Hand-over after the visit to a builder of machine tools. They need a synchronous servo motor for feed axes, some of them vertical, with a built-in holding brake and absolute position feedback. They will list it as a standard axis drive and take 3,000 a year.

**Duty**
- 28 Nm continuously at standstill, 120 Nm for moments, 4.7 kW at 4,500 rpm.
- Air at 40 °C. There is no fan and no cooling circuit at the axis.
- Smooth at creep speed: no more than 0.1 Nm of cogging, peak to peak.
- 1.5 kN of radial load at the middle of the shaft end.
- With the supply off, it holds 40 Nm. After a power cut it still knows its position over 3,000 turns.

**What it meets**
- Machine face: made for IEC flange FF165; the motor needs a spigot 130 j6 x 3.5 and four holes of 11 on a circle of 165. The M10 screws are driven from the motor's side with a straight key.
- Shaft end: 32 k6 x 58, plain, with an M12 centre thread. A gearbox may put oil against this end.
- Drive: 400 V mains, 600 V link, 25 A continuous and 125 A short-time; 24 V for the brake; an input for a KTY84 temperature sensor.
- Their cables: a six-pole M40 x 1.5 power plug and a 17-pole M23 x 1 signal plug. Both must be able to leave to either side or to the rear.

**Room and surroundings**
- The pocket is 175 mm wide and 420 mm deep behind the mounting face, with the motor's connectors turned any way. Above the shaft's axis there are 160 mm.
- One fitter with a hoist places it: 36 kg at most.
- Coolant spray and chips: IP65.

Processes and suppliers are open.

## Design

Stations are millimetres behind the flange face.

**1. What the duty means inside**
- 4.7 kW at 4,500 rpm (471 rad/s) is 10 Nm. Standstill needs 28 Nm, so copper heats the motor at rest and iron heats it at speed.
- 1.5 kN acts 49 in front of the front bearing's middle. With 262 between bearings, that bearing carries 1.5 x 311 / 262 = 1.8 kN.
- The housing joints between stator core and flange must pass 120 Nm.

**2. A cross-shaped body, so that a key reaches the screws**
- A round flange with 8 of metal outside the holes would be 165 + 11 + 16 = 192 wide, more than the pocket. A square one of 155 puts the holes in its corners.
- Behind them the body's corners are recessed, leaving arms 95 wide. A straight key has 10.8 of free radius beside the arms. Front housing and band have deeper grooves round the screws.
- The recesses limit the stator core to 136, with 3.3 of housing wall at the corners. A core of 140 would leave 1.3.

**3. The brake beside the bearing that locates the shaft**
- At the rear, the brake's gap would follow the housing's growth over the steel shaft: 262 x 11.5e-6 x 90 K = 0.27 mm, out of a gap of 0.4. So the brake sits in front, next to the locating bearing.
- The front bearing is a 6207, 72 outside. Four M5 screws on a circle of 82 pass beside it; a bearing of 80 would cut into their holes. They hold the brake and, through a retainer 0.3 clear of the hub, clamp the bearing.
- The rear 6206 floats against a wave spring pressed from 4.5 to 3 (300 N). An O-ring keeps its outer ring from creeping.
- The brake is a bought permanent-magnet unit of 48 Nm, closed without current. A shim sets its gap.

**4. Ten poles, fifteen coils, five turned magnet rows**
- Each coil stays on its own tooth, so a coil head is only 10.5 high. Overlapping coils would need longer heads and more copper.
- Cogging repeats every 360 / 30 = 12 degrees. Five magnet rows, stepped by 2.4, nearly cancel it.
- The core is 155 long with a bore of 92. The rotor is 90 across its glass band, which leaves 1.0 of air.
- At 4,500 rpm a magnet of 18.8 g pulls outward with 0.0188 x 0.0425 x 471² = 177 N. Adhesive and band hold it; the band alone would carry 10 x 177 / (2π x 31 x 0.5) = 18 MPa, and glass tape bears several hundred.
- Five coils a phase in parallel, with 61 turns of 0.9 wire, should give 28 Nm at 22.4 A and 120 Nm at 110 A. In continuous duty that is 1.25 Nm/A, so at full speed 1.25 x 471 / 3 x √3 = 340 V between lines. The link can give 600 / √2 = 424 V.
- The core is a closed ring, wound by a needle. Its lane of 3 limits copper to 37 % of the slot. Separate teeth would hold more copper, but would put fifteen joints into the magnetic circuit.

**5. Getting the heat out without a fan**
- The stator's flux alternates at 5 x 75 = 375 Hz. Eddy loss grows with thickness squared, so 0.5 sheet would have twice that of 0.35. The stator is M270-35A. The rotor's flux is steady, so DC01 of 0.5 serves there.
- Total loss at rated speed is estimated at 350 W. At about 5 W/K that puts the housing 70 K above the air, at 110 °C.
- The core is shrunk in by 0.15. Aluminium outgrows it by 136 x 11.5e-6 = 0.0016 mm/K, so the fit opens near 116 °C. A retaining compound bridges overloads; 120 Nm put only 0.03 MPa of shear on it.

**6. Four housings and a cover, chosen by their shape**
- The stator housing has one section over 177, so it is extruded 6063-T6, sawn and bored. Cast with 1.5 degrees of draft it would lose 4.6 a side, more than its corner wall.
- Front housing, band and rear shield have thick flanges or arms, in which pressure casting traps pores. At 3,000 a year gravity dies pay: A356 as cast, with 1.2 of stock on turned faces.
- The thin encoder cover is pressure die-cast A380.
- The band is a separate ring so that the brake's gap, at station 80, stands open behind the front housing and can be measured.
- Eight M5 tie bolts at 4 kN clamp the row. Friction holds 8 x 4,000 x 0.15 x 0.07 m = 336 Nm. At 110 °C they reach 7.3 kN; their wide heads then press with 7,300 / 48.6 = 150 MPa on metal good for about 190.

**7. A plain shaft with a hard track**
- C45, turned and ground. At the root of the 32 end, 120 Nm make 19 MPa of torsion and the radial load 14 MPa of bending.
- The seal runs on a hardened sleeve of 42, at 9.9 m/s. Its open side faces out, against gearbox oil.

**8. Leads that survive closing the housings**
- Copper strips on edge in a moulded carrier join the coils. Phase leads of 4 mm² go from their lugs to the power connector.
- The brake's leads lie in a channel behind one tooth. The brake plugs itself in as the housings close.
- The temperature sensor's plug and the encoder's sit under the cover, on looped leads, so the cover comes off without cutting wires.

**Making**
- Gravity die-cast and machined: front housing, band, rear shield. Die-cast: encoder cover. Extruded: stator housing.
- Turned: shaft, seal sleeve, bearing retainer, two balancing discs. Headed: tie bolts.
- Stamped: stator stack, bonded in the die; 310 rotor sheets.
- Moulded in PPS-GF40: two end insulators, connection ring. Extruded PPSU: slot liners and wedges.
- Laser-cut, rolled and tinned: four bus rings. Laser-cut and painted: rating plate.
- Die-cut: cover gasket, lead grommet, labels.
- Bought: brake, encoder, connectors, bearings, seals, magnets, wire, banding tape, spring, screws, and two lifting eyes that go into the box.

**Assembly**
1. Insulate and wind the core. Add wedges, sensor, connection ring and bus rings; weld the wires, lay in the brake leads and impregnate.
2. Heat the stator housing to 150 °C and shrink it onto the core.
3. Press the front disc and the rotor packs onto the shaft. Glue on the magnets, press on the rear disc, wind the glass band, balance.
4. Fit rear bearing, shim, brake, retainer, front bearing, circlip and sleeve. Push on the front housing, drive the brake screws, check the gap, add the band.
5. Guide the rotor into the stator.
6. Hold the rear shield 50 off, pass the leads out, close it and tighten the tie bolts crosswise.
7. Fit shaft seal, encoder, connectors and cover. Test.

For service, the cover gives access to the encoder and both plugs.

**Check against the brief**
- Volume: the dies and tools suit 3,000 a year.
- 28 Nm, 120 Nm and 4.7 kW within 25 and 125 A: to be tested. The heat run matters most, since the encoder's seat is estimated at 100 to 110 °C and 115 is allowed.
- Cogging: estimated at 0.05 Nm, to be tested.
- Radial load: met for strength. At the circlip's groove, 33 across, it bends the shaft with 17 MPa; tripled by the notch that is 51, and C45 bears about 250 in endless reversal. With a 25.5 kN rating, the front bearing has a fatigue life of (25.5 / 1.8)³ million turns, about 10,500 h at full load and speed; hot grease may end it sooner. A hard belt drive running constantly will need bearing changes. Before release, the grease's life must be worked out from the heat run, and the buyer asked what life they need.
- Holding 40 Nm: met cold, 48, but missed hot. NdFeB magnets lose about 0.11 % of their field per K, so if 48 is the figure at 20 °C, a brake at 110 °C keeps 48 x 0.9² = 39 Nm and a vertical axis can sink. It would take 40 / 0.81 = 49.4 Nm at 20 °C. Before release, a brake must be chosen with at least 40 Nm guaranteed at the temperature that the heat run finds there, which may take a larger unit. The front housing leaves only 3.8 round the present one, so housing, retainer and brake plug may have to be laid out anew. The model still has the 48 Nm brake. Position over 3,000 turns: met, 4,096.
- Flange: met, spigot 130 j6 x 3.5 and four holes of 11 on 165; an M10 head needs 8 of the key's 10.8 of free radius. Shaft end: met, 32 k6 x 58 with M12. Drive inputs and plugs: met, 24 V brake, KTY84, six-pole M40 x 1.5 and 17-pole M23 x 1.
- Outlets to both sides and rear: met. The power connector needs all of its 270 degrees, since it reaches one side by way of the front. The signal connector needs 180 of the 204 degrees that the shield leaves it.
- Width: met, 155.2 of 175. Depth: met, 379 of 420 at most, with the signal connector turned almost straight back. Height above the axis: met, 141 of 160.
- Mass: met, at 32 kg of 36. A motor that slips from a sling falls on the fitter, so the hoist hooks into two M8 lifting eyes, each rated for 140 kg in straight pull. Their threads are in the top of the front housing, at station 32, and across the axis in the rear shield, at 289. The centre of gravity, estimated at station 155, lies almost under the middle between them, so the motor hangs nearly level. A thread in the stator housing would weaken the wall that holds the shrink fit. For the lift the power connector is turned away from the rear eye; afterwards both eyes come out, and their holes are blind.
- IP65, and gearbox oil at the shaft end: to be tested. O-rings, gasket, shaft seal and copper washers close the motor's own joints; the bought connectors must bring the same rating at their swivels and caps.
- Weak spots: modest slot fill, and a shrink fit with little heat in reserve. It cannot be tighter, since the housing's corner walls already carry an estimated 160 MPa at -15 °C, the usual cold limit for motors, and 6063-T6 is sure to bear only 170. Whether they stretch there, which would loosen the fit, must still be measured on a housing chilled with its core. If they do, the housing needs a stronger alloy, such as 6082-T6.

design.py (build123d, millimetres) builds the pieces and their assembly, and ends with product, the parts list, where each made piece names the folder of its shop programs. Its other words: bodies: what moves as one, the first standing still; joins: how the copies of a body hold; joints: a tree, each at 0 in the pose drawn; after: joints that move first; holds_by: the pair that keeps a setting, or hand, or load; flexible: thin and springy; stops: copies that meet at the end of a range; cables: drawn only; order: each copy with the way it comes from, and how far; show: about six seconds of the product at work; stands: false if it is held, hung or bolted down; mounted: what a wall, door or bench holds; part_of: the larger machine; in_place: wound, tied or threaded where it sits; carries: the load of its use; yearly: how many are made in a year; spec: the ratings, loads, sizes and flows of such a product; drives: what moves each axis; tools: tool points with their payload. Part 1 of 3:

FILE: design.py
"""Permanent-magnet synchronous servo motor: 155 flange, 28 Nm, 4,500 rpm, with holding brake and multiturn encoder.

Pieces round the shaft are built along their own z, which runs from the flange to the rear, with y up.
A station is a distance behind the flange face. The connectors are built upright, with their mouths toward -y.
"""
from functools import cache
from math import atan2, cos, degrees, radians, sin, tan

from build123d import *

# ---- Stations of the seams
FLANGE_T, BAND_AT, HOUSING_AT, SHIELD_AT, COVER_AT, REAR_AT = 12, 74.5, 92, 269, 310, 349.5
BAND_L, HOUSING_L, SHIELD_L, COVER_L = HOUSING_AT - BAND_AT, SHIELD_AT - HOUSING_AT, COVER_AT - SHIELD_AT, REAR_AT - COVER_AT

# ---- The cross-shaped section, as half sizes
BODY, FLAT, SLOPE = 77, 30, 10
ARM, ROOT_R, EDGE_R = 47.5, 10, 1.2
PANEL, PANEL_DEPTH = 28, 1.1
GROOVE_R, GROOVE_END = 12, 89.5  # room for the mounting bolts' key
SWELL = 0.6  # the draft makes the front housing this much fuller at its parting line
AXIS_Z = BODY + SWELL
STOCK = 1.2  # machining stock on the gravity die castings
DRAFT = 1.5  # of the gravity dies
SEAM, BLEND = 0.4, 1.2  # edge break at the seams; cove behind the flange and at the grooves' ends

# ---- Mounting face: IEC 60072 flange FF165, spigot 130 j6, shaft end 32 k6 x 58 with centre hole DIN 332-DS M12
FLANGE_CORNER = 68
SPIGOT_D, SPIGOT_H = 130, 3.5
MOUNT_PCD, MOUNT_D = 165, 11
END_D, END_L = 32.01, 58
CENTRE_MOUTH, CENTRE_GUARD_D, CENTRE_GUARD_L = 18, 13, 9.5
RECESS_R, RECESS_FLOOR, BOSS_R, BOSS_FACE, SEAL_BOSS_R = 58.5, 10, 50, 3, 33.5

# ---- Tie bolts, spigots and dowels of the housings
TIE_A, TIE_B, TIE_BORE = 27.5, 69.5, 10.5
TIE_HOLE, TIE_SEAT, TIE_L = 6.6, 20, 260
# M5 at 4 kN, which grows to 6.9 kN at 100 C: the wide head bears 142 MPa on 49 mm2, and A356 as cast takes about 190
TIE_HEAD, TIE_KEY, TIE_SOCKET, TIE_SHANK, TIE_THREAD = (10, 4), 4, 2.5, 4.48, 22
TIES = [(s * a, t * b) for a, b in ((TIE_A, TIE_B), (TIE_B, TIE_A)) for s in (1, -1) for t in (1, -1)]
FRONT_FIT, REAR_FIT, FIT_PLAY, FIT_L = 135, 137, 0.04, 5
CORD, CORD_GROOVE_W, CORD_GROOVE_DEPTH = 1.5, 2, 1.15
DOWEL_XY, DOWEL_D, DOWEL_L, DOWEL_SLIP, DOWEL_HOLE = (39.5, -65.5), 4, 12, 4.2, 7
PLUG_Y, PLUG_L, PLUG_HEAD, PLUG_SUNK, PLUG_SOCKET = 37.5, 10, 13.44, 0.18, 6.8  # screw plug M6 in the band
PLUG_Z = BODY - (PLUG_Y - FLAT) * tan(radians(SLOPE))

# ---- Seal and bearings: bore, outside, width
SEAL, SEAL_AT = (42, 62, 7), 1.5
SLEEVE_AT, SLEEVE_L = 0.5, 9
FRONT_BEARING, FRONT_BEARING_AT = (35, 72, 17), 11.5  # 6207
REAR_BEARING, REAR_BEARING_AT = (30, 62, 16), 274  # 6206
FRONT_SHOULDER = FRONT_BEARING_AT + FRONT_BEARING[2]
CLIP_GROOVE_D, CLIP_GROOVE_W, CLIP_T = 33, 1.6, 1.5  # DIN 471 for a shaft of 35
SHOULDER_D, HUB_R, FRONT_FLOOR, FRONT_ROOM_R = 59, 41, 15, 63.8
# the retainer stands clear of the hub, so the four brake screws clamp the front bearing's outer ring
RETAINER_AT, CLAMP_GAP = FRONT_SHOULDER + 2, 0.3
HUB_END = RETAINER_AT - CLAMP_GAP
# four waves give 185 to 215 N/mm: 300 N when pressed from 4.5 to 3, at 1,150 MPa, and 250 N with the housing hot
WAVES, WAVE_D, WAVE_W, WAVE_T, WAVE_H, WAVE_FREE = 4, 61.4, 4.5, 0.7, 3, 4.5

# ---- Brake
BRAKE_PCD, BRAKE_SCREW_SEAT, BRAKE_SCREW_L, BRAKE_THREAD = 82, 8.5, 35, 11.5
RETAINER_D, RETAINER_T, RETAINER_BORE, RETAINER_PILOT = 96, 4, 54, 2.5
BRAKE_AT, BRAKE_D, BRAKE_BORE, YOKE_L, ARMATURE_T, BRAKE_GAP, LEAF_T = RETAINER_AT + RETAINER_T, 120, 62, 39.5, 6, 0.4, 0.6
BRAKE_SEAT_D, COLLAR_AT, COLLAR_D = 42, 86.5, 56
SHIM, SEALING_WASHER = (42.3, 52, 0.5), (5.2, 9, 1)  # bore, outside, thickness
BRAKE_PLUG, BRAKE_PLUG_Y, BRAKE_SOCKET_AT = (7, 3.6, 4.5), 59, 83.5  # the nose: wide, high, long

# ---- Active parts: 15 teeth, 10 poles
STACK_AT, STACK_L, SHEET_T, STATOR_SHEET_T = 103, 155, 0.5, 0.35
SHEETS, STACK_END = round(STACK_L / SHEET_T), STACK_AT + STACK_L
# the core is shrunk into the housing, heated to 150 C, on a heat-curing retaining compound: the fit stays tight in rated duty,
# and in an overload the bond passes the heat and the torque
CORE_D, CORE_SHRINK, BORE_D = 136, 0.15, 92
TEETH, TOOTH_W, TOOTH_FROM, TOOTH_TO, SLOT_MOUTH, TIP_R, SLOT_R = 15, 8.6, 48, 61.4, 3.5, 47.2, 0.5
CHANNEL_W, CHANNEL_R, WALL_FLAT, LEAD_SLEEVE_T = 4.5, 64.7, 62.6, 0.4
PIN_HOLE_D, PIN_HOLE_R, PIN_D, PIN_L = 2.5, 62.6, 2.2, 2.5  # for the stacking pins, and then the end insulators' pegs
LINER_T, LINER_R, LINER_PLAY, LINER_PROUD = 0.5, 0.3, 0.03, 3  # standing proud, the liner leaves 3 of creepage to the core
WEDGE_W, WEDGE_TOP, WEDGE_T = 8, 48.7, 0.8
CAP_H, CAP_R, GUARD_W, GUARD_H, WALL_H, WALL_R, KEY_W, KEY_H = 4.5, 1.5, 14, 10, 14, 63.9, 6, 2.5
# a needle winds the closed ring through the slots' mouths and keeps a lane of 3. Beside it a coil side has 64 mm2, room for 63 to 68 wires in layers, by their enamel;
# 61 turns are 61 % of that in copper, and 37 % of the slot. Five coils in parallel give 28 Nm at 22.4 A, with 270 W of loss when hot, and 120 Nm at 110 A
TURNS, WIRE_D, NEEDLE_LANE, COIL_FROM, COIL_TO, COIL_BUILD = 61, 0.9, 3, 48.7, 60.8, 6
CARRIER_AT, CARRIER_FLOOR, CARRIER_H, CARRIER_R = STACK_END + WALL_H, 1.5, 6.3, 49.5
BUS_T, BUS_H, BUS_R = 1, 3.5, {"U": 51.5, "V": 54.5, "W": 57.5, "star": 60.5}
BUS_AT = CARRIER_AT + CARRIER_FLOOR
# forks for the coils' ends and lugs for the phase leads stand clear of the carrier's ribs; angles count from the middle of a tooth
FORK_W, FORK_SLOT, FORK_FLOOR, FORK_H, FORK_ANGLE = 4, 1, 6.7, 9.2, 5
TAB_W, TAB_H, TAB_ANGLE, TAB_TOOTH = 5, 15.5, 11.5, {"U": 9, "V": 10, "W": 11}
POST_D, POST_BORE, POST_R, POST_TO = 10.6, 6, 45.5, 306  # it brings the sensor's socket out through the rear shield
ROTOR_D, ROTOR_SEAT_D = 81, 50
POLES, POLE_HOLE_D, POLE_HOLE_PCD, RIB_W, RIB_H = 10, 6, 66, 6.2, 0.8
ROWS, MAGNET_T, MAGNET_ARC, TAPE_T = 5, 4, 27, 0.5
SKEW = 360 / (2 * TEETH)  # one period of the cogging, which the five rows cancel
ROW_L, DISC_D, DISC_T = STACK_L / ROWS, 82, 8
PRESS, SLEEVE_PRESS = 0.08, 0.06  # interference of core, discs and brake hub; of the ground sleeve

# ---- Rear shield
SHIELD_CURVE, SHIELD_PANEL_SLOPE = 2.5, 4.5

# ---- Inside of the rear shield, and the encoder (taper 1:10 of 9.25, ring seat 65 H7)
SHIELD_WALL, SHIELD_ROOM_R, SHIELD_HUB_R, WEB_T, WEB_HOLE = 5, 65.2, 37, 4, 44
WEB_AT = REAR_BEARING_AT + REAR_BEARING[2] + WAVE_H
SHAFT_END, TAPER_D, TAPER_L = 295, 9.25, 14
ENCODER_FLOAT = 1  # the taper places the encoder, so its ring stands clear of the seat's floor
ENCODER_AT, ENCODER_SEAT, ENCODER_D, ENCODER_L, ENCODER_SCREW_AT, BOARD_AT = WEB_AT + WEB_T + ENCODER_FLOAT, 65, 56, 40, 323, 327
EARTH_XY, EARTH_AT, LUG_TURN, SENSOR_HOLE_D, SHIELD_RIB_H = (-51, 0), 294, 90, 14, 10.5
LUG_T, LOCK_WASHER, SOCKET_H, SENSOR_PLUG_H = 1, (5.3, 10, 0.6), 6, 5

# ---- Rating plate
PLATE_W, PLATE_H, PLATE_T, PLATE_R, PLATE_AT, RIVET_PITCH, RIVET_D, PLATE_HOLE = 35, 34, 0.5, 2, 290.5, 24, 2.5, 2.8

# ---- Encoder cover
COVER_R, NECK, COVER_TOP, COVER_WALL = 36.6, 22.6, 61, 3
COVER_FLANGE, COVER_FLANGE_T, GASKET_T, GASKET_GAP, GASKET_HOLE = 39, 5, 1.5, 1.15, 8.4
COVER_SCREWS = [(s * x, y) for s in (1, -1) for x, y in ((31.5, 52.5), (29.5, -29.5))]
COVER_PEGS = [(s * 31, 30) for s in (1, -1)]

# ---- Connectors: M40 x 1.5 with six contacts, M23 x 1 with seventeen
POWER_AT, POWER_PAD, POWER_BASE, POWER_BASE_T, POWER_HOLES, POWER_WAY = 289.5, 77.5, 40, 5.5, 32, 25
POWER_COLLAR, POWER_FOOT, POWER_AXIS, COLUMN_R, BARREL_R, BARREL_L, POWER_MOUTH = 17.5, 20.4, 41.3, 20, 22, 51.5, 70.5
ROOF_R, TROUGH_W = 27, 20
# M40 power connector of size 1.5, looking at the pins: V on top between the brake's minus (left) and plus (right), W left, U right, earth below
POWER_PINS = {"U": (6.5, 0), "V": (0, 6.5), "W": (-6.5, 0), "PE": (0, -6.5)}
BRAKE_PINS, POWER_PIN_BACK, POWER_PIN_TIP = [(-7.5, 7.5), (7.5, 7.5)], 26, 65
POWER_PIN_D, BRAKE_PIN_D = 3.6, 2
CAP_SCREWS, CAP_SCREW_L = [(-18, -27.5, 49.5), (18, -27.5, 49.5), (0, 14.5, 59.5)], 10
SIGNAL_AT, SIGNAL_AXIS, SIGNAL_R, SIGNAL_BARREL, SIGNAL_MOUTH = 330, 18.8, 12, 25, 47.5
SIGNAL_BASE_T, SIGNAL_HOLES, SIGNAL_WAY = 2, (30, 18), 14
SIGNAL_PINS = [(r * sin(radians(360 * k / n)), r * cos(radians(360 * k / n))) for r, n in ((6.3, 11), (3.2, 5), (0, 1)) for k in range(n)]
SIGNAL_PIN_BACK, SIGNAL_FLOOR, SIGNAL_PIN_TIP = 14, 36, 43
LEAD_D, LEAD_WAYS, BRAKE_WAY = 3.6, {"U": (-3, -3.5), "V": (-3, 1), "W": (-2, 5.5), "PE": (3, -5)}, -8.5
NECK_WAYS = {"U": (1, -2), "V": (-0.5, 1.5), "W": (-4.5, 4.5), "PE": (3, -6.5)}
GROMMET_D, GROMMET_T, GROMMET_SUNK, GROMMET_SLIT = POWER_WAY + 0.4, 3, 1, 0.6
GROMMET_HOLES = [*((xy, LEAD_D - 0.2) for xy in LEAD_WAYS.values()), ((BRAKE_WAY, 0), 2.8)]
ENCODER_PINS, SENSOR_PINS = (1, 2, 3, 5, 7, 10, 11, 12, 13, 14, 15, 16), (8, 9)

# ---- Labels
FILM_T, SPOT_D, SPOT_AT, WARNING_SIDE, WARNING_R, WARNING_AT = 0.2, 20, 23, 30, 1, 179

# ---- Tapped holes: thread, pitch, depth of the thread, depth of the hole
CENTRE_TAP, ENCODER_TAP, PLUG_TAP = (12, 1.75, 28, 37), (5, 0.8, 25, 28), (6, 1, 12.5, 15)
TIE_TAP, EARTH_TAP, COVER_TAP, POWER_TAP, SIGNAL_TAP = (5, 0.8, 14, 17), (5, 0.8, 11, 13.5), (4, 0.7, 9, 11), (4, 0.7, 8.5, 10.5), (2.5, 0.45, 4.9, 5.8)
M5_CLEAR, M5_SEAT, PEG_HOLE, PEG_DEPTH, RIVET_DEPTH = 5.5, 9.5, 3.3, 2.5, 5.5

# ---- Lifting eyes DIN 580 M8, on opposite sides of the axis: (height above the axis, station) of each seat
EYE_TAP, EYE_Y, EYE_SEAT_D, FRONT_EYE, REAR_EYE = (8, 1.25, 13.5, 15.5), 38, 21, (75.5, 32), (73.3, 289)

UP = (Align.CENTER, Align.CENTER, Align.MIN)
DOWN = (Align.CENTER, Align.CENTER, Align.MAX)


# ======== Outlines that several pieces share

def lean(length, angle):
    return length * tan(radians(angle))


def turned_by(point, angle):
    a = radians(angle)
    return point[0] * cos(a) - point[1] * sin(a), point[0] * sin(a) + point[1] * cos(a)


def half_section(*points):
    """A closed outline of (radius, z) to revolve about z."""
    with BuildSketch(Plane.XZ) as s:
        with BuildLine():
            Polyline(*points, close=True)
        make_face()
    return s.sketch


def ring_section(inner, outer, start, end):
    return half_section((inner, start), (outer, start), (outer, end), (inner, end))


def panel_outlines(floor, half):
    """The two side panels, with walls at 45 degrees."""
    low = half - PANEL_DEPTH
    with BuildSketch() as s:
        Polygon((floor, -low), (floor + 6, -low - 6), (floor + 6, low + 6), (floor, low), align=None)
        mirror(about=Plane.YZ)
    return s.sketch


def cross_section(z=0, grow=0, sink=0, groove=False, panel=True):
    """The body's outline at z: fuller all round by grow, with the arms' ends drawn in by sink."""
    half, arm = BODY + grow - sink, ARM + grow
    corner = (half + lean(FLAT, SLOPE)) / (1 + lean(1, SLOPE))
    with BuildSketch() as s:
        Polygon(*[turned_by(p, a) for a in (0, 90, 180, 270) for p in ((half, -FLAT), (half, FLAT), (corner, corner))], align=None)
        with GridLocations(2 * arm + 60, 2 * arm + 60, 2, 2):
            RectangleRounded(60, 60, ROOT_R - grow, mode=Mode.SUBTRACT)
        fillet([v for v in s.vertices() if abs(min(abs(v.X), abs(v.Y)) - arm) < 0.01 and max(abs(v.X), abs(v.Y)) > arm + ROOT_R + 1], EDGE_R + max(grow, 0))
        if groove:
            with PolarLocations(MOUNT_PCD / 2, 4, 45):
                Circle(GROOVE_R - grow, mode=Mode.SUBTRACT)
        if panel:
            add(panel_outlines(half - PANEL_DEPTH, PANEL - grow), mode=Mode.SUBTRACT)
    return Pos(0, 0, z) * s.sketch


def flange_outline(z, half):
    """Four sides that are flat in the middle and bow in to the corners."""
    knee, corner = half - lean(ARM - FLAT, SLOPE), FLANGE_CORNER + half - AXIS_Z
    with BuildSketch(Plane.XY.offset(z)) as s:
        with BuildLine():
            for a in (0, 90, 180, 270):
                Polyline(*[turned_by(p, a) for p in ((knee, -ARM), (half, -FLAT), (half, FLAT), (knee, ARM))])
                for side in (1, -1):
                    TangentArc(turned_by((knee, side * ARM), a), turned_by((corner, side * corner), a), tangent=turned_by((-lean(1, SLOPE), side), a))
        make_face()
        fillet([v for v in s.vertices() if abs(abs(v.X) - abs(v.Y)) < 0.01], 3)
    return s.sketch


def spigot_outline(fit, face, way):
    """(radius, z) of a spigot with its O-ring groove, from the joint face to the tip."""
    r, a, b = (fit - FIT_PLAY) / 2, (FIT_L - CORD_GROOVE_W) / 2, (FIT_L + CORD_GROOVE_W) / 2
    floor = fit / 2 - CORD_GROOVE_DEPTH
    return [(x, face + way * z) for x, z in ((r, 0), (r, a), (floor, a), (floor, b), (r, b), (r, FIT_L - 0.5), (r - 0.5, FIT_L))]


def spigot_cut(fit, face, way):
    """What the lathe takes off a joint face and its spigot."""
    return half_section(*spigot_outline(fit, face, way), (60, face + way * FIT_L), (60, face + way * 9), (100, face + way * 9), (100, face))


def socket_outline(fit, face, way):
    """(radius, z) of the bore that takes a spigot, from the joint face inward."""
    return [(fit / 2 + 0.5, face), (fit / 2, face + way), (fit / 2, face + way * (FIT_L + 1))]


def drill_section(d, depth, point=140):
    """A blind hole from z = 0 downward, with the drill's point."""
    return half_section((0, 0), (d / 2, 0), (d / 2, -depth), (0, -depth - lean(d / 2, 90 - point / 2)))


def tapped_section(d, pitch, thread, depth):
    """A blind tapped hole from z = 0 downward."""
    core = (d - pitch) / 2
    return half_section((0, 0), (d / 2, 0), (d / 2, -thread), (core, -thread), (core, -depth), (0, -depth - lean(core, 20)))


def cutter(section):
    with BuildPart() as p:
        revolve(section, Axis.Z)
    return p.part


def facing(points, z, way):
    """Places on a face at z that looks along way (1 or -1)."""
    return Locations(*[Location((x, y, z), (0 if way > 0 else 180, 0, 0)) for x, y in points])


def eye_place(side, height, z):
    """The seat of a lifting eye, square to the slope of the upper arm."""
    return Plane((side * EYE_Y, height, z), z_dir=(side * sin(radians(SLOPE)), cos(radians(SLOPE)), 0))


# ======== Housings

MOUNTS = [turned_by((MOUNT_PCD / 2, 0), a) for a in (45, 135, 225, 315)]
BRAKE_SCREWS = [turned_by((BRAKE_PCD / 2, 0), a) for a in (0, 90, 180, 270)]
FRONT_DRAFT, WASHER_SEAT = 0.55, BRAKE_SCREW_SEAT + SEALING_WASHER[2]
FRONT_BORE = [(SEAL[1] / 2 + 0.5, SEAL_AT), (SEAL[1] / 2, SEAL_AT + 1), (SEAL[1] / 2, SEAL_AT + SEAL[2]), (SHOULDER_D / 2, SEAL_AT + SEAL[2]),
              (SHOULDER_D / 2, FRONT_BEARING_AT), (FRONT_BEARING[1] / 2, FRONT_BEARING_AT), (FRONT_BEARING[1] / 2, HUB_END - 0.5), (FRONT_BEARING[1] / 2 + 0.5, HUB_END)]


@cache
def front_casting():
    """Flange and brake housing as they leave the die, which parts behind the flange and has a slide for each quarter of the body."""
    top, nose, seat = BAND_AT + STOCK, -SPIGOT_H - STOCK, FRONT_FIT / 2 - STOCK
    with BuildPart() as p:
        loft([flange_outline(-STOCK, AXIS_Z - 0.2), flange_outline(FLANGE_T, AXIS_Z)])
        cove = [cross_section(FLANGE_T + BLEND * rise, SWELL + BLEND * fuller, BLEND * fuller, groove=True) for rise, fuller in ((0, 1), (0.3, 0.3), (1, 0))]
        loft([*cove, cross_section(top, groove=True)], ruled=True)
        revolve(half_section((0, nose), (SPIGOT_D / 2 + STOCK, nose), (SPIGOT_D / 2 + STOCK + 0.2, -STOCK), (0, -STOCK)), Axis.Z)
        # the recess inside the spigot, round the screw boss and the seal boss; this is cast solid, as the root of a riser, and bored out
        with BuildSketch(Plane.XZ) as recess:
            Polygon((SEAL_BOSS_R - 0.2, nose), (RECESS_R, nose), (RECESS_R - 1, RECESS_FLOOR), (BOSS_R + 1, RECESS_FLOOR), (BOSS_R, BOSS_FACE), (SEAL_BOSS_R + 0.5, BOSS_FACE),
                    (SEAL_BOSS_R, SEAL_AT - STOCK), align=None)
            fillet([v for v in recess.vertices() if v.X > BOSS_R - 1 and v.Y > 0], 2)
        revolve(axis=Axis.Z, mode=Mode.SUBTRACT)
        # the brake's room round the bearing hub
        with BuildSketch(Plane.XZ) as room:
            bearing = FRONT_BEARING[1] / 2 - STOCK
            Polygon((0, FRONT_BEARING_AT + STOCK), (bearing - 0.5, FRONT_BEARING_AT + STOCK), (bearing, HUB_END + STOCK),
                    (HUB_R, HUB_END + STOCK), (HUB_R + 0.8, FRONT_FLOOR), (FRONT_ROOM_R, FRONT_FLOOR), (FRONT_ROOM_R + 1.5, top - FIT_L - 1),
                    (seat - 0.2, top - FIT_L - 1), (seat, top), (0, top), align=None)
            fillet([v for v in room.vertices() if abs(v.Y - FRONT_FLOOR) < 0.01], 2)
        revolve(axis=Axis.Z, mode=Mode.SUBTRACT)
        with Locations(*[(x, y, FRONT_FLOOR - 1) for x, y in BRAKE_SCREWS]):
            Cone(5.4, 4.8, HUB_END + STOCK - FRONT_FLOOR + 1, align=UP)
    return p.part


@cache
def make_front_housing():
    with BuildPart() as p:
        add(front_casting())
        # flange face and centring spigot
        revolve(half_section((100, 0), (SPIGOT_D / 2, 0), (SPIGOT_D / 2, 0.7 - SPIGOT_H), (SPIGOT_D / 2 - 0.7, -SPIGOT_H), (BOSS_R, -SPIGOT_H), (BOSS_R, -9), (100, -9)), Axis.Z, mode=Mode.SUBTRACT)
        # seal seat and bearing seat
        revolve(half_section((0, -9), (SEAL_BOSS_R + 2, -9), (SEAL_BOSS_R + 2, SEAL_AT), *FRONT_BORE, (BOSS_R, HUB_END), (BOSS_R, HUB_END + 2), (0, HUB_END + 2)), Axis.Z, mode=Mode.SUBTRACT)
        # joint face and socket for the band
        revolve(half_section((100, BAND_AT), *socket_outline(FRONT_FIT, BAND_AT, -1), (60, BAND_AT - FIT_L - 1), (60, BAND_AT + 2), (100, BAND_AT + 2)), Axis.Z, mode=Mode.SUBTRACT)
        with facing(MOUNTS, 0, -1):
            CounterSinkHole(MOUNT_D / 2, MOUNT_D / 2 + 1, FLANGE_T + 0.5, 90)
        with facing(TIES, 0, -1):
            CounterBoreHole(M5_CLEAR / 2, TIE_BORE / 2, TIE_SEAT, BAND_AT)
        with facing(BRAKE_SCREWS, BOSS_FACE, -1):
            CounterBoreHole(M5_CLEAR / 2, M5_SEAT / 2, WASHER_SEAT - BOSS_FACE, HUB_END)
        with Locations(eye_place(-1, *FRONT_EYE)):
            Cylinder(EYE_SEAT_D / 2, 4, align=UP, mode=Mode.SUBTRACT)
            add(cutter(tapped_section(*EYE_TAP)), mode=Mode.SUBTRACT)
        with facing([DOWEL_XY], BAND_AT, 1):
            add(cutter(drill_section(DOWEL_SLIP, DOWEL_HOLE)), mode=Mode.SUBTRACT)
    return p.part


BAND_BORE = 64.8
PLUG_PLACE = Plane((PLUG_Y, PLUG_Z - 0.1, BAND_L / 2), z_dir=(sin(radians(SLOPE)), cos(radians(SLOPE)), 0))


@cache
def band_casting():
    """The ring between brake housing and stator housing. The die parts at its rear edge."""
    nose, seat, half = FIT_L + STOCK, FRONT_FIT / 2 + STOCK, lean(BAND_L / 2, DRAFT)
    with BuildPart() as p:
        loft([cross_section(-STOCK, -half - SEAM - 0.1), cross_section(0, -half - SEAM), cross_section(SEAM, -half), cross_section(BAND_L - SEAM, half),
              cross_section(BAND_L, half - SEAM), cross_section(BAND_L + STOCK, half - SEAM - 0.1)], ruled=True)
        with BuildPart(mode=Mode.PRIVATE) as groove:
            Cone(GROOVE_R + 2 * half, GROOVE_R, BAND_L, align=DOWN)
            fillet(groove.edges().sort_by(Axis.Z)[-1], BLEND)
        with Locations(*[(x, y, GROOVE_END - BAND_AT) for x, y in MOUNTS]):
            add(groove.part, mode=Mode.SUBTRACT)
        revolve(half_section((0, -nose), (seat - 0.2, -nose), (seat, 0), (seat, BAND_L), (seat - 0.2, BAND_L + nose), (0, BAND_L + nose)), Axis.Z)
        revolve(half_section((0, -nose), (BAND_BORE - STOCK - 0.6, -nose), (BAND_BORE - STOCK + 0.3, BAND_L + nose), (0, BAND_L + nose)), Axis.Z, mode=Mode.SUBTRACT)
    return p.part


@cache
def make_band():
    with BuildPart() as p:
        add(band_casting())
        revolve(spigot_cut(FRONT_FIT, 0, -1), Axis.Z, mode=Mode.SUBTRACT)
        revolve(spigot_cut(FRONT_FIT, BAND_L, 1), Axis.Z, mode=Mode.SUBTRACT)
        Cylinder(BAND_BORE, 4 * BAND_L, mode=Mode.SUBTRACT)
        with facing(TIES, 0, -1):
            Hole(TIE_HOLE / 2, BAND_L)
        with facing([DOWEL_XY], 0, -1):
            Hole(DOWEL_D / 2, BAND_L)
        with Locations(PLUG_PLACE):
            add(cutter(tapped_section(*PLUG_TAP)), mode=Mode.SUBTRACT)
            CounterSinkHole(3, PLUG_HEAD / 2 + PLUG_SUNK, 5, 90)
    return p.part


EXTRUDED_BORE = 133
RELIEF_AT, RELIEF_W, RELIEF_R = STACK_AT - HOUSING_AT, 1, CORE_D / 2 + 0.3  # an undercut lets the core come home on its shoulder
HOUSING_BORE = [*socket_outline(FRONT_FIT, 0, 1)[:2], (FRONT_FIT / 2, STACK_AT - HOUSING_AT), (CORE_D / 2, STACK_AT - HOUSING_AT),
                (CORE_D / 2, HOUSING_L - FIT_L - 2), *socket_outline(REAR_FIT, HOUSING_L, -1)[::-1]]


def housing_profile():
    """The extruded section, with its eight ways for the tie bolts."""
    with BuildSketch() as s:
        add(cross_section())
        Circle(EXTRUDED_BORE / 2, mode=Mode.SUBTRACT)
        with Locations(*TIES):
            Circle(TIE_HOLE / 2, mode=Mode.SUBTRACT)
    return s.sketch


@cache
def make_stator_housing():
    with BuildPart() as p:
        extrude(housing_profile(), HOUSING_L)
        revolve(half_section((0, 0), *HOUSING_BORE, (0, HOUSING_L)), Axis.Z, mode=Mode.SUBTRACT)
        revolve(ring_section(0, RELIEF_R, RELIEF_AT, RELIEF_AT + RELIEF_W), Axis.Z, mode=Mode.SUBTRACT)
        for z, way in ((0, -1), (HOUSING_L, 1)):
            with facing([DOWEL_XY], z, way):
                add(cutter(drill_section(DOWEL_SLIP, DOWEL_HOLE)), mode=Mode.SUBTRACT)
    return p.part


SHIELD_FLOOR, SHIELD_HUB, SHIELD_WEB = SHIELD_L - SHIELD_WALL, REAR_BEARING_AT - SHIELD_AT, WEB_AT - SHIELD_AT
REAR_SEAT = REAR_BEARING[1] + 0.03
SHIELD_BORE = [(REAR_SEAT / 2 + 0.5, SHIELD_HUB), (REAR_SEAT / 2, SHIELD_HUB + 0.5), (REAR_SEAT / 2, SHIELD_WEB)]
# an O-ring in the seat keeps the floating outer ring from creeping when the aluminium is warm
CREEP_AT, CREEP_GROOVE_R = SHIELD_HUB + REAR_BEARING[2] / 2, REAR_BEARING[1] / 2 + CORD_GROOVE_DEPTH
POST_XY = turned_by((0, POST_R), 180 / TEETH)
ENCODER_BORE = [(ENCODER_SEAT / 2, SHIELD_WEB + WEB_T), (ENCODER_SEAT / 2, SHIELD_L - 0.5), (ENCODER_SEAT / 2 + 0.5, SHIELD_L)]
POWER_PLACE = Plane((0, POWER_PAD, POWER_AT - SHIELD_AT), x_dir=(0, 0, 1), z_dir=(0, 1, 0))
POWER_SCREWS = [(s * POWER_HOLES / 2, t * POWER_HOLES / 2) for s in (1, -1) for t in (1, -1)]
PANEL_PLACE = Plane((PANEL_DEPTH - BODY + lean(PLATE_AT - SHIELD_AT, SHIELD_PANEL_SLOPE), 0, PLATE_AT - SHIELD_AT),
                    x_dir=(sin(radians(SHIELD_PANEL_SLOPE)), 0, cos(radians(SHIELD_PANEL_SLOPE))),
                    z_dir=(-cos(radians(SHIELD_PANEL_SLOPE)), 0, sin(radians(SHIELD_PANEL_SLOPE))))
RIVETS = [(-RIVET_PITCH / 2, 0), (RIVET_PITCH / 2, 0)]


def shield_section(z, inset=0, sink=0):
    """The shield's outline at z; inset and sink round its edges."""
    share = max(z, 0) / (SHIELD_L + STOCK)
    return cross_section(z, -lean(max(z, 0), DRAFT) - inset, SHIELD_CURVE * share ** 2 + sink, panel=False)


@cache
def shield_casting():
    """The rear bearing shield, whose arms curve in toward the end. The die parts at its front edge."""
    nose, seat, end = FIT_L + STOCK, REAR_FIT / 2 + STOCK, SHIELD_L + STOCK
    with BuildPart() as p:
        loft([shield_section(z) for z in (SEAM, SHIELD_L / 2, SHIELD_L - 2)])
        loft([shield_section(-STOCK, SEAM + 0.1), shield_section(0, SEAM), shield_section(SEAM)], ruled=True)
        loft([shield_section(SHIELD_L - 2), shield_section(SHIELD_L - 0.8, 0.2), shield_section(SHIELD_L, 0.55, 0.3), shield_section(end, 0.6, 0.4)], ruled=True)
        # side panels: flat, for the rating plate
        floors = ((-STOCK - 1, BODY - PANEL_DEPTH - 0.2), (SEAM, BODY - PANEL_DEPTH - lean(SEAM, SHIELD_PANEL_SLOPE)), (end + 1, BODY - PANEL_DEPTH - lean(end + 1, SHIELD_PANEL_SLOPE)))
        for side in zip(*[(Pos(0, 0, z) * panel_outlines(floor, PANEL)).faces().sort_by(Axis.X) for z, floor in floors]):
            loft(side, ruled=True, mode=Mode.SUBTRACT)
        # pad of the power connector
        for z, half, top in ((SEAM, 22, POWER_PAD + STOCK + 0.9), (end, 20.9, POWER_PAD + STOCK - 0.2)):
            with BuildSketch(Plane.XY.offset(z)):
                with Locations((0, top - 4.5)):
                    Rectangle(2 * half, 9)
        loft()
        revolve(half_section((0, -nose), (seat - 0.2, -nose), (seat, 0), (0, 0)), Axis.Z)
        # room for the leads round the bearing hub; the encoder's seat is cast solid, as the root of a riser, and bored out
        with BuildSketch(Plane.XZ) as room:
            bearing, hub = REAR_SEAT / 2 - STOCK, SHIELD_HUB - STOCK
            Polygon((0, -nose), (SHIELD_ROOM_R, -nose), (SHIELD_ROOM_R - 1.2, SHIELD_FLOOR), (SHIELD_HUB_R + 1, SHIELD_FLOOR), (SHIELD_HUB_R, hub), (bearing, hub),
                    (bearing - 0.5, SHIELD_WEB - STOCK), (0, SHIELD_WEB - STOCK), align=None)
            fillet([v for v in room.vertices() if abs(v.Y - SHIELD_FLOOR) < 0.01], 2)
        revolve(axis=Axis.Z, mode=Mode.SUBTRACT)
        with Locations(*[(x, y, SHIELD_FLOOR + 1) for x, y in COVER_SCREWS]):
            Cone(5.6, 6.2, 11, align=DOWN)
        with Locations((*EARTH_XY, SHIELD_FLOOR + 1)):
            Cone(5.2, 6, SHIELD_FLOOR + 1 - (EARTH_AT - SHIELD_AT), align=DOWN)
        with BuildSketch(Plane.XY.offset(SHIELD_FLOOR + 1)):
            with PolarLocations(51, 3, 180, 270):
                Rectangle(31, 4.5)
        extrude(amount=-SHIELD_RIB_H - 1, taper=2)
    return p.part


@cache
def make_rear_shield():
    with BuildPart() as p:
        add(shield_casting())
        revolve(spigot_cut(REAR_FIT, 0, -1), Axis.Z, mode=Mode.SUBTRACT)
        revolve(half_section((0, 0), (SHIELD_HUB_R + 2, 0), (SHIELD_HUB_R + 2, SHIELD_HUB), *SHIELD_BORE, (0, SHIELD_WEB)), Axis.Z, mode=Mode.SUBTRACT)
        revolve(ring_section(REAR_SEAT / 2 - 1, CREEP_GROOVE_R, CREEP_AT - CORD_GROOVE_W / 2, CREEP_AT + CORD_GROOVE_W / 2), Axis.Z, mode=Mode.SUBTRACT)
        revolve(half_section((0, 0), (WEB_HOLE / 2, 0), (WEB_HOLE / 2, SHIELD_WEB + WEB_T), *ENCODER_BORE, (100, SHIELD_L), (100, SHIELD_L + 2), (0, SHIELD_L + 2)), Axis.Z, mode=Mode.SUBTRACT)
        with facing(TIES, 0, -1):
            add(cutter(tapped_section(*TIE_TAP)), mode=Mode.SUBTRACT)
        with facing([DOWEL_XY], 0, -1):
            add(cutter(drill_section(DOWEL_D, DOWEL_HOLE)), mode=Mode.SUBTRACT)
        with facing([EARTH_XY], EARTH_AT - SHIELD_AT, -1):
            add(cutter(tapped_section(*EARTH_TAP)), mode=Mode.SUBTRACT)
        with facing(COVER_SCREWS, SHIELD_L, 1):
            add(cutter(tapped_section(*COVER_TAP)), mode=Mode.SUBTRACT)
        with facing(COVER_PEGS, SHIELD_L, 1):
            add(cutter(drill_section(PEG_HOLE, PEG_DEPTH)), mode=Mode.SUBTRACT)
        with facing([POST_XY], SHIELD_L, 1):
            Hole(SENSOR_HOLE_D / 2, SHIELD_WALL + 3)
        with Locations(eye_place(1, REAR_EYE[0], REAR_EYE[1] - SHIELD_AT)):
            Cylinder(EYE_SEAT_D / 2, 4, align=UP, mode=Mode.SUBTRACT)
            add(cutter(tapped_section(*EYE_TAP)), mode=Mode.SUBTRACT)
        with Locations(POWER_PLACE):
            Box(50, 50, 3, align=UP, mode=Mode.SUBTRACT)
            Hole(POWER_WAY / 2, 18)
            with Locations(*POWER_SCREWS):
                add(cutter(tapped_section(*POWER_TAP)), mode=Mode.SUBTRACT)
        with Locations(PANEL_PLACE):
            with Locations(*RIVETS):
                add(cutter(drill_section(RIVET_D, RIVET_DEPTH, point=118)), mode=Mode.SUBTRACT)
    return p.part


SIGNAL_PLACE = Plane((0, COVER_TOP, SIGNAL_AT - COVER_AT), x_dir=(0, 0, 1), z_dir=(0, 1, 0))
SIGNAL_SCREWS = [(s * SIGNAL_HOLES[0] / 2, t * SIGNAL_HOLES[1] / 2) for s in (1, -1) for t in (1, -1)]


def keyhole(z, inset, top):
    """The cover's outline at z: round about the encoder, with a neck up to the signal connector."""
    with BuildSketch() as s:
        Circle(COVER_R - inset)
        Rectangle(2 * (NECK - inset), top, align=(Align.CENTER, Align.MIN))
        fillet([v for v in s.vertices() if 5 < v.Y < top - 1], 4)
        fillet(s.vertices().group_by(Axis.Y)[-1], 3)
    return Pos(0, 0, z) * s.sketch


def cover_rim(top):
    with BuildSketch() as s:
        with Locations((0, (top - COVER_FLANGE) / 2)):
            RectangleRounded(2 * COVER_FLANGE, top + COVER_FLANGE, 8.5)
    return s.sketch


@cache
def cover_casting():
    """The encoder cover. The die parts at its joint face."""
    deep, top = COVER_L - COVER_WALL, COVER_TOP + 0.9
    with BuildPart() as p:
        loft([keyhole(COVER_FLANGE_T, 0, top - 0.1), keyhole(COVER_L, 0.6, top - 0.6)])
        fillet(p.edges().group_by(Axis.Z)[-1], 2)
        extrude(Pos(0, 0, GASKET_GAP) * cover_rim(top), COVER_FLANGE_T - GASKET_GAP, taper=1)
        # the roof is thick, for the connector's screws
        loft([keyhole(GASKET_GAP, COVER_WALL, COVER_TOP - 7), keyhole(deep, COVER_WALL + 1, COVER_TOP - 8)], mode=Mode.SUBTRACT)
        # seats that limit the gasket's squeeze, and two locating pegs
        with facing(COVER_SCREWS, 0, 1):
            Cone(3.9, 4, GASKET_GAP, align=UP)
            Cone(2.25, 2.4, COVER_FLANGE_T, align=UP, mode=Mode.SUBTRACT)
        with facing(COVER_PEGS, GASKET_GAP, -1):
            Cone(1.55, 1.4, 2.8, align=UP)
    return p.part


@cache
def make_encoder_cover():
    with BuildPart() as p:
        add(cover_casting())
        with Locations(SIGNAL_PLACE):
            Box(50, 90, 3, align=UP, mode=Mode.SUBTRACT)
            Hole(SIGNAL_WAY / 2, 10)
            with Locations(*SIGNAL_SCREWS):
                add(cutter(tapped_section(*SIGNAL_TAP)), mode=Mode.SUBTRACT)
    return p.part


def make_cover_gasket():
    with BuildPart() as p:
        with BuildSketch():
            add(cover_rim(COVER_TOP - 0.5))
            add(keyhole(0, COVER_WALL, COVER_TOP - 7), mode=Mode.SUBTRACT)
            with Locations(*COVER_SCREWS):
                Circle(GASKET_HOLE / 2, mode=Mode.SUBTRACT)
            with Locations(*COVER_PEGS):
                Circle(PEG_HOLE / 2, mode=Mode.SUBTRACT)
        extrude(amount=GASKET_T)
    return p.part


RETAINER_OUTLINE = [(FRONT_BEARING[1] / 2 - 0.53, FRONT_SHOULDER - RETAINER_AT), (FRONT_BEARING[1] / 2 - 0.03, FRONT_SHOULDER - RETAINER_AT + 0.5), (FRONT_BEARING[1] / 2 - 0.03, 0),
                    (RETAINER_D / 2, 0), (RETAINER_D / 2, RETAINER_T), (BRAKE_BORE / 2 - 0.03, RETAINER_T),
                    (BRAKE_BORE / 2 - 0.03, RETAINER_T + RETAINER_PILOT - 0.5), (BRAKE_BORE / 2 - 0.53, RETAINER_T + RETAINER_PILOT)]


def make_bearing_retainer():
    """Clamps the front bearing's outer ring, centres the brake and keeps its field off the bearing."""
    with BuildPart() as p:
        revolve(half_section(*RETAINER_OUTLINE, (RETAINER_BORE / 2, RETAINER_OUTLINE[-1][1]), (RETAINER_BORE / 2, RETAINER_OUTLINE[0][1])), Axis.Z)
        with facing(BRAKE_SCREWS, RETAINER_T, 1):
            Hole(M5_CLEAR / 2)
    return p.part


def tie_head_outline():
    """(radius, z) from the shank round the head to the axis."""
    r, h = TIE_HEAD[0] / 2, TIE_HEAD[1]
    return [(TIE_SHANK / 2, -0.3), (TIE_SHANK / 2 + 0.3, 0), (r - 0.2, 0), (r, 0.2), (r, h - 0.5), (r - 0.5, h), (0, h)]


@cache
def make_tie_bolt():
    """M5, with a wide head and a waisted shank at the thread's pitch diameter."""
    with BuildPart() as p:
        r, end = TIE_TAP[0] / 2, TIE_THREAD - TIE_L
        revolve(half_section((0, -TIE_L), (r - 0.6, -TIE_L), (r, 0.6 - TIE_L), (r, end), (TIE_SHANK / 2, end), *tie_head_outline()), Axis.Z)
        with BuildSketch(Plane.XY.offset(TIE_HEAD[1])):
            RegularPolygon(TIE_KEY / 2, 6, major_radius=False)
        extrude(amount=-TIE_SOCKET, mode=Mode.SUBTRACT)
    return p.part


# ======== Rotor

def step_up(small, large, z, way=1, chamfer=0.5):
    """A shoulder at z that rises from one diameter to the next, with a lead-in on the larger."""
    return [(small / 2, z), (large / 2 - chamfer, z), (large / 2, z + way * chamfer)][::way]


FRONT_JOURNAL, REAR_JOURNAL = FRONT_BEARING[0] + 0.01, REAR_BEARING[0] + 0.01  # k5
HUB_SEAT, CORE_SEAT, REAR_NECK = BRAKE_SEAT_D + PRESS, ROTOR_SEAT_D + PRESS, 37
SHAFT_OUTLINE = [(END_D / 2 - 1.5, -END_L), (END_D / 2, 1.5 - END_L), *step_up(END_D, FRONT_JOURNAL, 0),
                 *step_up(FRONT_JOURNAL, HUB_SEAT, FRONT_SHOULDER), *step_up(HUB_SEAT, COLLAR_D, COLLAR_AT),
                 *step_up(CORE_SEAT, COLLAR_D, STACK_AT - DISC_T, -1), *step_up(REAR_NECK, CORE_SEAT, STACK_END + DISC_T + 2, -1, 1),
                 *step_up(REAR_JOURNAL, REAR_NECK, REAR_BEARING_AT, -1), (REAR_JOURNAL / 2, SHAFT_END - 1), (REAR_JOURNAL / 2 - 1, SHAFT_END)]


@cache
def make_shaft():
    with BuildPart() as p:
        revolve(half_section((0, -END_L), *SHAFT_OUTLINE, (0, SHAFT_END)), Axis.Z)
        revolve(ring_section(CLIP_GROOVE_D / 2, 20, FRONT_BEARING_AT - CLIP_GROOVE_W, FRONT_BEARING_AT), Axis.Z, mode=Mode.SUBTRACT)
        with facing([(0, 0)], -END_L, -1):
            add(cutter(tapped_section(*CENTRE_TAP)), mode=Mode.SUBTRACT)
            CounterSinkHole(CENTRE_GUARD_D / 2, CENTRE_MOUTH / 2, CENTRE_GUARD_L, 60)
        # taper and thread for the encoder
        with facing([(0, 0)], SHAFT_END, 1):
            add(cutter(tapped_section(*ENCODER_TAP)), mode=Mode.SUBTRACT)
            Cone((TAPER_D - TAPER_L / 10) / 2, TAPER_D / 2, TAPER_L, align=DOWN, mode=Mode.SUBTRACT)
    return p.part


SLEEVE_BORE = FRONT_JOURNAL - SLEEVE_PRESS


def make_seal_sleeve():
    """The hardened track of the shaft seal."""
    with BuildPart() as p:
        inner, outer = SLEEVE_BORE / 2, SEAL[0] / 2
        revolve(half_section((inner, 0), (outer - 0.5, 0), (outer, 1), (outer, SLEEVE_L), (inner + 0.5, SLEEVE_L), (inner, SLEEVE_L - 0.5)), Axis.Z)
    return p.part


def make_rotor_sheet():
    """The magnets lie between its ribs. Pins in the pole holes turn each pack by its share of the skew as it is pressed on."""
    with BuildPart() as p:
        with BuildSketch():
            Circle(ROTOR_D / 2)
            with PolarLocations(ROTOR_D / 2, POLES, 180 / POLES):
                Rectangle(2 * RIB_H, RIB_W)
            Circle(ROTOR_SEAT_D / 2, mode=Mode.SUBTRACT)
            with PolarLocations(POLE_HOLE_PCD / 2, POLES):
                Circle(POLE_HOLE_D / 2, mode=Mode.SUBTRACT)
        extrude(amount=SHEET_T)
    return p.part


DISC_BORE = CORE_SEAT - PRESS


def make_balancing_disc():
    with BuildPart() as p:
        revolve(half_section((DISC_BORE / 2 + 0.5, 0), (DISC_D / 2, 0), (DISC_D / 2, DISC_T), (DISC_BORE / 2, DISC_T), (DISC_BORE / 2, 0.5)), Axis.Z)
    return p.part


def make_magnet():
    with BuildPart() as p:
        revolve(ring_section(ROTOR_D / 2, ROTOR_D / 2 + MAGNET_T, 0, ROW_L), Axis.Z, MAGNET_ARC)
    return p.part


def make_rotor_band():
    with BuildPart() as p:
        revolve(ring_section(ROTOR_D / 2 + MAGNET_T, ROTOR_D / 2 + MAGNET_T + TAPE_T, 0, STACK_L), Axis.Z)
    return p.part


# ======== Stator. The first tooth points up, and a slot lies half a pitch beside it.

PITCH = 360 / TEETH
TOOTH_ANGLES = [k * PITCH for k in range(TEETH)]
KEY_ANGLES = TOOTH_ANGLES[::5]  # notches in the end insulator's wall
PIN_HOLES = [turned_by((0, PIN_HOLE_R), a) for a in KEY_ANGLES[1:]]
LINER_L, HEAD_H = STACK_L + 2 * LINER_PROUD, CAP_H + COIL_BUILD
WEDGE_L = STACK_L + 2 * HEAD_H


def slot_outline(inset=0):
    """A slot about +y, from one tooth tip round the yoke to the next tip, drawn in by inset."""
    left = [(-SLOT_MOUTH / 2, TIP_R), *[turned_by((TOOTH_W / 2, r), PITCH / 2) for r in (TOOTH_FROM, TOOTH_TO)]]
    corners = [Vector(p) for p in (*left, (0, TOOTH_TO / cos(radians(PITCH / 2))), *[(-x, y) for x, y in left[::-1]])]
    inward = [(b - a).normalized().cross(Vector(0, 0, 1)) for a, b in zip(corners, corners[1:])]
    return [tuple(p + (m + n) * (inset / (1 + m.dot(n))))[:2] for p, m, n in zip(corners, [inward[0], *inward], [*inward, inward[-1]])]


@cache
def make_stator_sheet():
    """Closed rings, bonded in the die and drawn as one stack. The channel of the brake leads, behind the first tooth, also clocks the core on the shrinking fixture."""
    with BuildSketch() as slot:
        Polygon((SLOT_MOUTH / 2, BORE_D / 2 - 2), *slot_outline()[::-1], (-SLOT_MOUTH / 2, BORE_D / 2 - 2), align=None)
        fillet([v for v in slot.vertices() if v.Y > BORE_D / 2], SLOT_R)
    with BuildPart() as p:
        with BuildSketch():
            Circle((CORE_D + CORE_SHRINK) / 2)
            Circle(BORE_D / 2, mode=Mode.SUBTRACT)
            with PolarLocations(0, TEETH, PITCH / 2):
                add(slot.sketch, mode=Mode.SUBTRACT)
            with Locations((0, CHANNEL_R + 3)):
                RectangleRounded(CHANNEL_W, 6, SLOT_R, mode=Mode.SUBTRACT)
            with Locations(*PIN_HOLES):
                Circle(PIN_HOLE_D / 2, mode=Mode.SUBTRACT)
        extrude(amount=STACK_L)
    return p.part


def make_slot_liner():
    """Lip, flank, two faces of the yoke, flank, lip. Both ends run on into the end insulators."""
    with BuildPart() as p:
        with BuildSketch():
            with BuildLine():
                FilletPolyline(*slot_outline(LINER_PLAY + LINER_T / 2), radius=LINER_R + LINER_T / 2)
            trace(line_width=LINER_T)
        extrude(amount=LINER_L)
    return p.part

def wedge_outline():
    """The head lies on the liner's lips; the web stands in the needle's lane."""
    (x0, y0), (x1, y1) = slot_outline(LINER_PLAY + LINER_T)[:2]
    edge = y0 + (y1 - y0) * (-WEDGE_W / 2 - x0) / (x1 - x0)
    left = [(x0, y0), (-WEDGE_W / 2, edge), (-WEDGE_W / 2, WEDGE_TOP), (-WEDGE_T / 2, WEDGE_TOP), (-WEDGE_T / 2, TOOTH_TO + 0.6)]
    return [*[(-x, y) for x, y in left], *left[::-1]]


def make_slot_wedge():
    """Shuts the slot's mouth and parts its two phases, from one coil head to the other."""
    with BuildPart() as p:
        with BuildSketch():
            Polygon(*wedge_outline(), align=None)
        extrude(amount=WEDGE_L)
    return p.part


def across_tooth(radius):
    """The plane across the first tooth at that radius: x is across, y along the shaft."""
    return Plane((0, radius, 0), x_dir=(-1, 0, 0), z_dir=(0, 1, 0))


def lead_flat():
    """What is taken off the insulators and the carrier to let the brake leads pass."""
    with BuildSketch() as s:
        with Locations((0, WALL_FLAT + 2)):
            Rectangle(40, 4)
    return s.sketch


@cache
def make_end_insulator():
    """A wall over the yoke, and for each tooth a saddle for the wire and a guard toward the rotor. Its openings are the core's slots."""
    tip = turned_by(slot_outline()[0], -PITCH / 2)
    edge = TOOTH_FROM + (tip[1] - TOOTH_FROM) * (GUARD_W - TOOTH_W) / (2 * tip[0] - TOOTH_W)
    with BuildPart() as tooth:
        with BuildSketch(across_tooth(TOOTH_FROM - 0.5)) as saddle:
            Trapezoid(TOOTH_W, CAP_H, 89, align=(Align.CENTER, Align.MIN))
            fillet(saddle.vertices().group_by(Axis.Y)[-1], CAP_R)
        extrude(amount=TOOTH_TO - TOOTH_FROM + 1)
        with BuildSketch():
            Polygon((GUARD_W / 2, BORE_D / 2 - 2), (GUARD_W / 2, edge), (TOOTH_W / 2, TOOTH_FROM), (-TOOTH_W / 2, TOOTH_FROM), (-GUARD_W / 2, edge), (-GUARD_W / 2, BORE_D / 2 - 2), align=None)
            Circle(BORE_D / 2 + 0.1, mode=Mode.SUBTRACT)
        extrude(amount=GUARD_H, taper=0.7)
    with BuildPart() as p:
        Cone(WALL_R, WALL_R - 0.15, WALL_H, align=UP)
        with BuildSketch():
            RegularPolygon(TOOTH_TO, TEETH, major_radius=False, rotation=90 + PITCH / 2)
        extrude(amount=WALL_H, taper=-0.6, mode=Mode.SUBTRACT)
        extrude(lead_flat(), WALL_H, taper=-0.6, mode=Mode.SUBTRACT)
        with PolarLocations(0, TEETH):
            add(tooth.part)
        with Locations((0, 0, WALL_H)):
            with PolarLocations(TOOTH_TO, len(KEY_ANGLES), 90):
                Box(8, KEY_W + 0.15, KEY_H, align=DOWN, mode=Mode.SUBTRACT)
        with facing(PIN_HOLES, 0, -1):
            Cone(PIN_D / 2, PIN_D / 2 - 0.15, PIN_L, align=UP)
    return p.part


@cache
def make_coil():
    """The turns round one tooth; z = 0 is the middle of the stack."""
    with BuildPart() as p:
        for radius in (COIL_FROM, COIL_TO):
            with BuildSketch(across_tooth(radius)):
                RectangleRounded(2 * lean(radius, PITCH / 2) - NEEDLE_LANE / cos(radians(PITCH / 2)), STACK_L + 2 * HEAD_H, 5)
        loft()
        with BuildSketch(across_tooth(COIL_FROM)):
            RectangleRounded(TOOTH_W + 2 * (LINER_PLAY + LINER_T), STACK_L + 2 * CAP_H, CAP_R)
        extrude(amount=COIL_TO - COIL_FROM, mode=Mode.SUBTRACT)
    return p.part


def make_brake_sleeve():
    """Guards the two brake leads, and takes the shape of the core's channel under the housing."""
    with BuildPart() as p:
        with BuildSketch():
            with Locations((0, CHANNEL_R + 3)):
                RectangleRounded(CHANNEL_W - 0.1, 6, 1)
            Circle(CORE_D / 2 - 0.02, mode=Mode.INTERSECT)
            offset(amount=-LEAD_SLEEVE_T, mode=Mode.SUBTRACT)
        extrude(amount=STACK_L)
    return p.part


FORKS = {"star": [a - FORK_ANGLE for a in TOOTH_ANGLES], **{phase: [a + FORK_ANGLE for a in TOOTH_ANGLES[k::3]] for k, phase in enumerate("UVW")}}
TABS = {phase: TOOTH_ANGLES[k] + TAB_ANGLE for phase, k in TAB_TOOTH.items()}


@cache
def make_connection_ring():
    """Four grooves for the bus rings, whose ribs give 3 of creepage, two keys for the end insulator's notches, and the post of the sensor's socket. The coils' ends rise freely inside it."""
    groove, post = BUS_T / 2 + 0.1, POST_TO - CARRIER_AT
    with BuildPart() as p:
        revolve(half_section((CARRIER_R, 0), (WALL_R - 0.15, 0), (WALL_R - 0.25, CARRIER_H), (CARRIER_R + 0.1, CARRIER_H)), Axis.Z)
        extrude(lead_flat(), CARRIER_H, taper=-0.6, mode=Mode.SUBTRACT)
        for r in BUS_R.values():
            revolve(half_section((r - groove, CARRIER_FLOOR), (r + groove, CARRIER_FLOOR), (r + groove + 0.06, CARRIER_H), (r - groove - 0.06, CARRIER_H)), Axis.Z, mode=Mode.SUBTRACT)
        with BuildSketch():
            with PolarLocations(TOOTH_TO + 1.1, 2, 90 + KEY_ANGLES[1], 2 * KEY_ANGLES[1]):
                Rectangle(2, KEY_W)
        extrude(amount=0.3 - KEY_H, taper=4)
        with Locations(POST_XY):
            Cone(POST_D / 2, POST_D / 2 - 0.35, post, align=UP)
            Cone(POST_BORE / 2, POST_BORE / 2 + 0.35, post, align=UP, mode=Mode.SUBTRACT)
    return p.part


def bus_outline(name):
    """The angle at which a bus ring starts, and its edge as (length along the strip, height), tooth by tooth."""
    fork = [(-FORK_W / 2, BUS_H), (-FORK_W / 2, FORK_H), (-FORK_SLOT / 2, FORK_H), (-FORK_SLOT / 2, FORK_FLOOR)]
    tab = [(-TAB_W / 2, BUS_H), (-TAB_W / 2, TAB_H)]
    teeth = sorted([(a, fork) for a in FORKS[name]] + [(a, tab) for phase, a in TABS.items() if phase == name])
    start = teeth[0][0] - FORK_ANGLE
    edge = [(radians(a - start) * BUS_R[name] + side * x, z) for a, half in teeth for side in (1, -1) for x, z in half[::side]]
    end = edge[-1][0] + edge[0][0]
    return start, [(0, 0), (0, BUS_H), *edge, (end, BUS_H), (end, 0)]


def bus_ring(name):
    """A strip on edge, with a fork for each of its coil ends and a lug for its phase lead."""
    r, (start, outline) = BUS_R[name], bus_outline(name)
    with BuildPart() as p:
        revolve(Rot(0, 0, 90 + start) * ring_section(r - BUS_T / 2, r + BUS_T / 2, 0, BUS_H), Axis.Z, degrees(outline[-1][0] / r))
        for (a, z), (b, level) in zip(outline, outline[1:]):
            if z == level > BUS_H:
                revolve(Rot(0, 0, 90 + start + degrees(a / r)) * ring_section(r - BUS_T / 2, r + BUS_T / 2, BUS_H, z), Axis.Z, degrees((b - a) / r))
    return p.part


def make_bus_ring_u():
    return bus_ring("U")


def make_bus_ring_v():
    return bus_ring("V")


def make_bus_ring_w():
    return bus_ring("W")


def make_star_ring():
    return bus_ring("star")


def make_temperature_sensor():
    with BuildPart() as p:
        Box(3, 6, 2.6, align=UP)
        fillet(p.edges().filter_by(Axis.Y).group_by(Axis.Z)[-1], 1)
    return p.part


def make_sensor_socket():
    """Two poles, with a keyed mouth and a tail that sits in the post."""
    with BuildPart() as p:
        Box(8, 7.4, SOCKET_H, align=UP)
        Cylinder(POST_BORE / 2 + 0.27, 4, align=DOWN)
        with Locations((0, 0, SOCKET_H - 4)):
            add(make_sensor_plug(), mode=Mode.SUBTRACT)
    return p.part


def make_sensor_plug():
    with BuildPart() as p:
        Box(6, 4, SENSOR_PLUG_H + 4, align=UP)
        Box(2, 3, SENSOR_PLUG_H + 4, align=(Align.CENTER, Align.MIN, Align.MIN))
        # the latch's barb
        with BuildSketch(Plane.YZ):
            Polygon((-2, 0.5), (-2, 2.5), (-2.6, 2.5), align=None)
        extrude(amount=1.5, both=True)
    return p.part


def make_lead_grommet():
    """Grips the power and brake leads under the swivel. It is slit, so it clips round them after they have been led out."""
    with BuildPart() as p:
        with BuildSketch():
            Circle(GROMMET_D / 2)
            for (x, y), d in GROMMET_HOLES:
                with Locations(Location((x, y), degrees(atan2(y, x)))):
                    Circle(d / 2, mode=Mode.SUBTRACT)
                    Rectangle(GROMMET_D, GROMMET_SLIT, align=(Align.MIN, Align.CENTER), mode=Mode.SUBTRACT)
        extrude(amount=GROMMET_T)
    return p.part


def cable_bush(hole, wall):
    """A rubber bush that lines a hole from z = 0 downward, with a collar under the wall."""
    with BuildPart() as p:
        r = hole / 2 + 0.1
        revolve(half_section((r - 1.4, 0), (r - 0.4, 0), (r, -0.5), (r, -wall), (r + 1, -wall), (r + 1, -wall - 1), (r - 1.4, -wall - 1)), Axis.Z)
    return p.part


# ======== Plate and labels

def make_rating_plate():
    with BuildPart() as p:
        with BuildSketch():
            RectangleRounded(PLATE_W, PLATE_H, PLATE_R)
            with Locations(*RIVETS):
                Circle(PLATE_HOLE / 2, mode=Mode.SUBTRACT)
        extrude(amount=PLATE_T)
    return p.part


def make_red_label():
    with BuildPart() as p:
        Cylinder(SPOT_D / 2, FILM_T, align=UP)
    return p.part


WARNING_CORNERS = [(x * WARNING_SIDE / 2, y * WARNING_SIDE * cos(radians(30)) / 2) for x, y in ((-1, -1), (1, -1), (0, 1))]


def make_heat_label():
    with BuildPart() as p:
        with BuildSketch() as s:
            Polygon(*WARNING_CORNERS, align=None)
            fillet(s.vertices(), WARNING_R)
        extrude(amount=FILM_T)
    return p.part


# ======== Bought: standard parts

@cache
def cap_screw(d, length):
    """ISO 4762."""
    head, key = {2.5: (4.5, 2), 4: (7, 3), 5: (8.5, 4)}[d]
    with BuildPart() as p:
        revolve(half_section((0, -length), (0.4 * d, -length), (d / 2, 0.1 * d - length), (d / 2, 0), (head / 2, 0), (head / 2, 0.9 * d), (0.45 * head, d), (0, d)), Axis.Z)
        with BuildSketch(Plane.XY.offset(d)):
            RegularPolygon(key / 2, 6, major_radius=False)
        extrude(amount=-0.55 * d, mode=Mode.SUBTRACT)
    return p.part
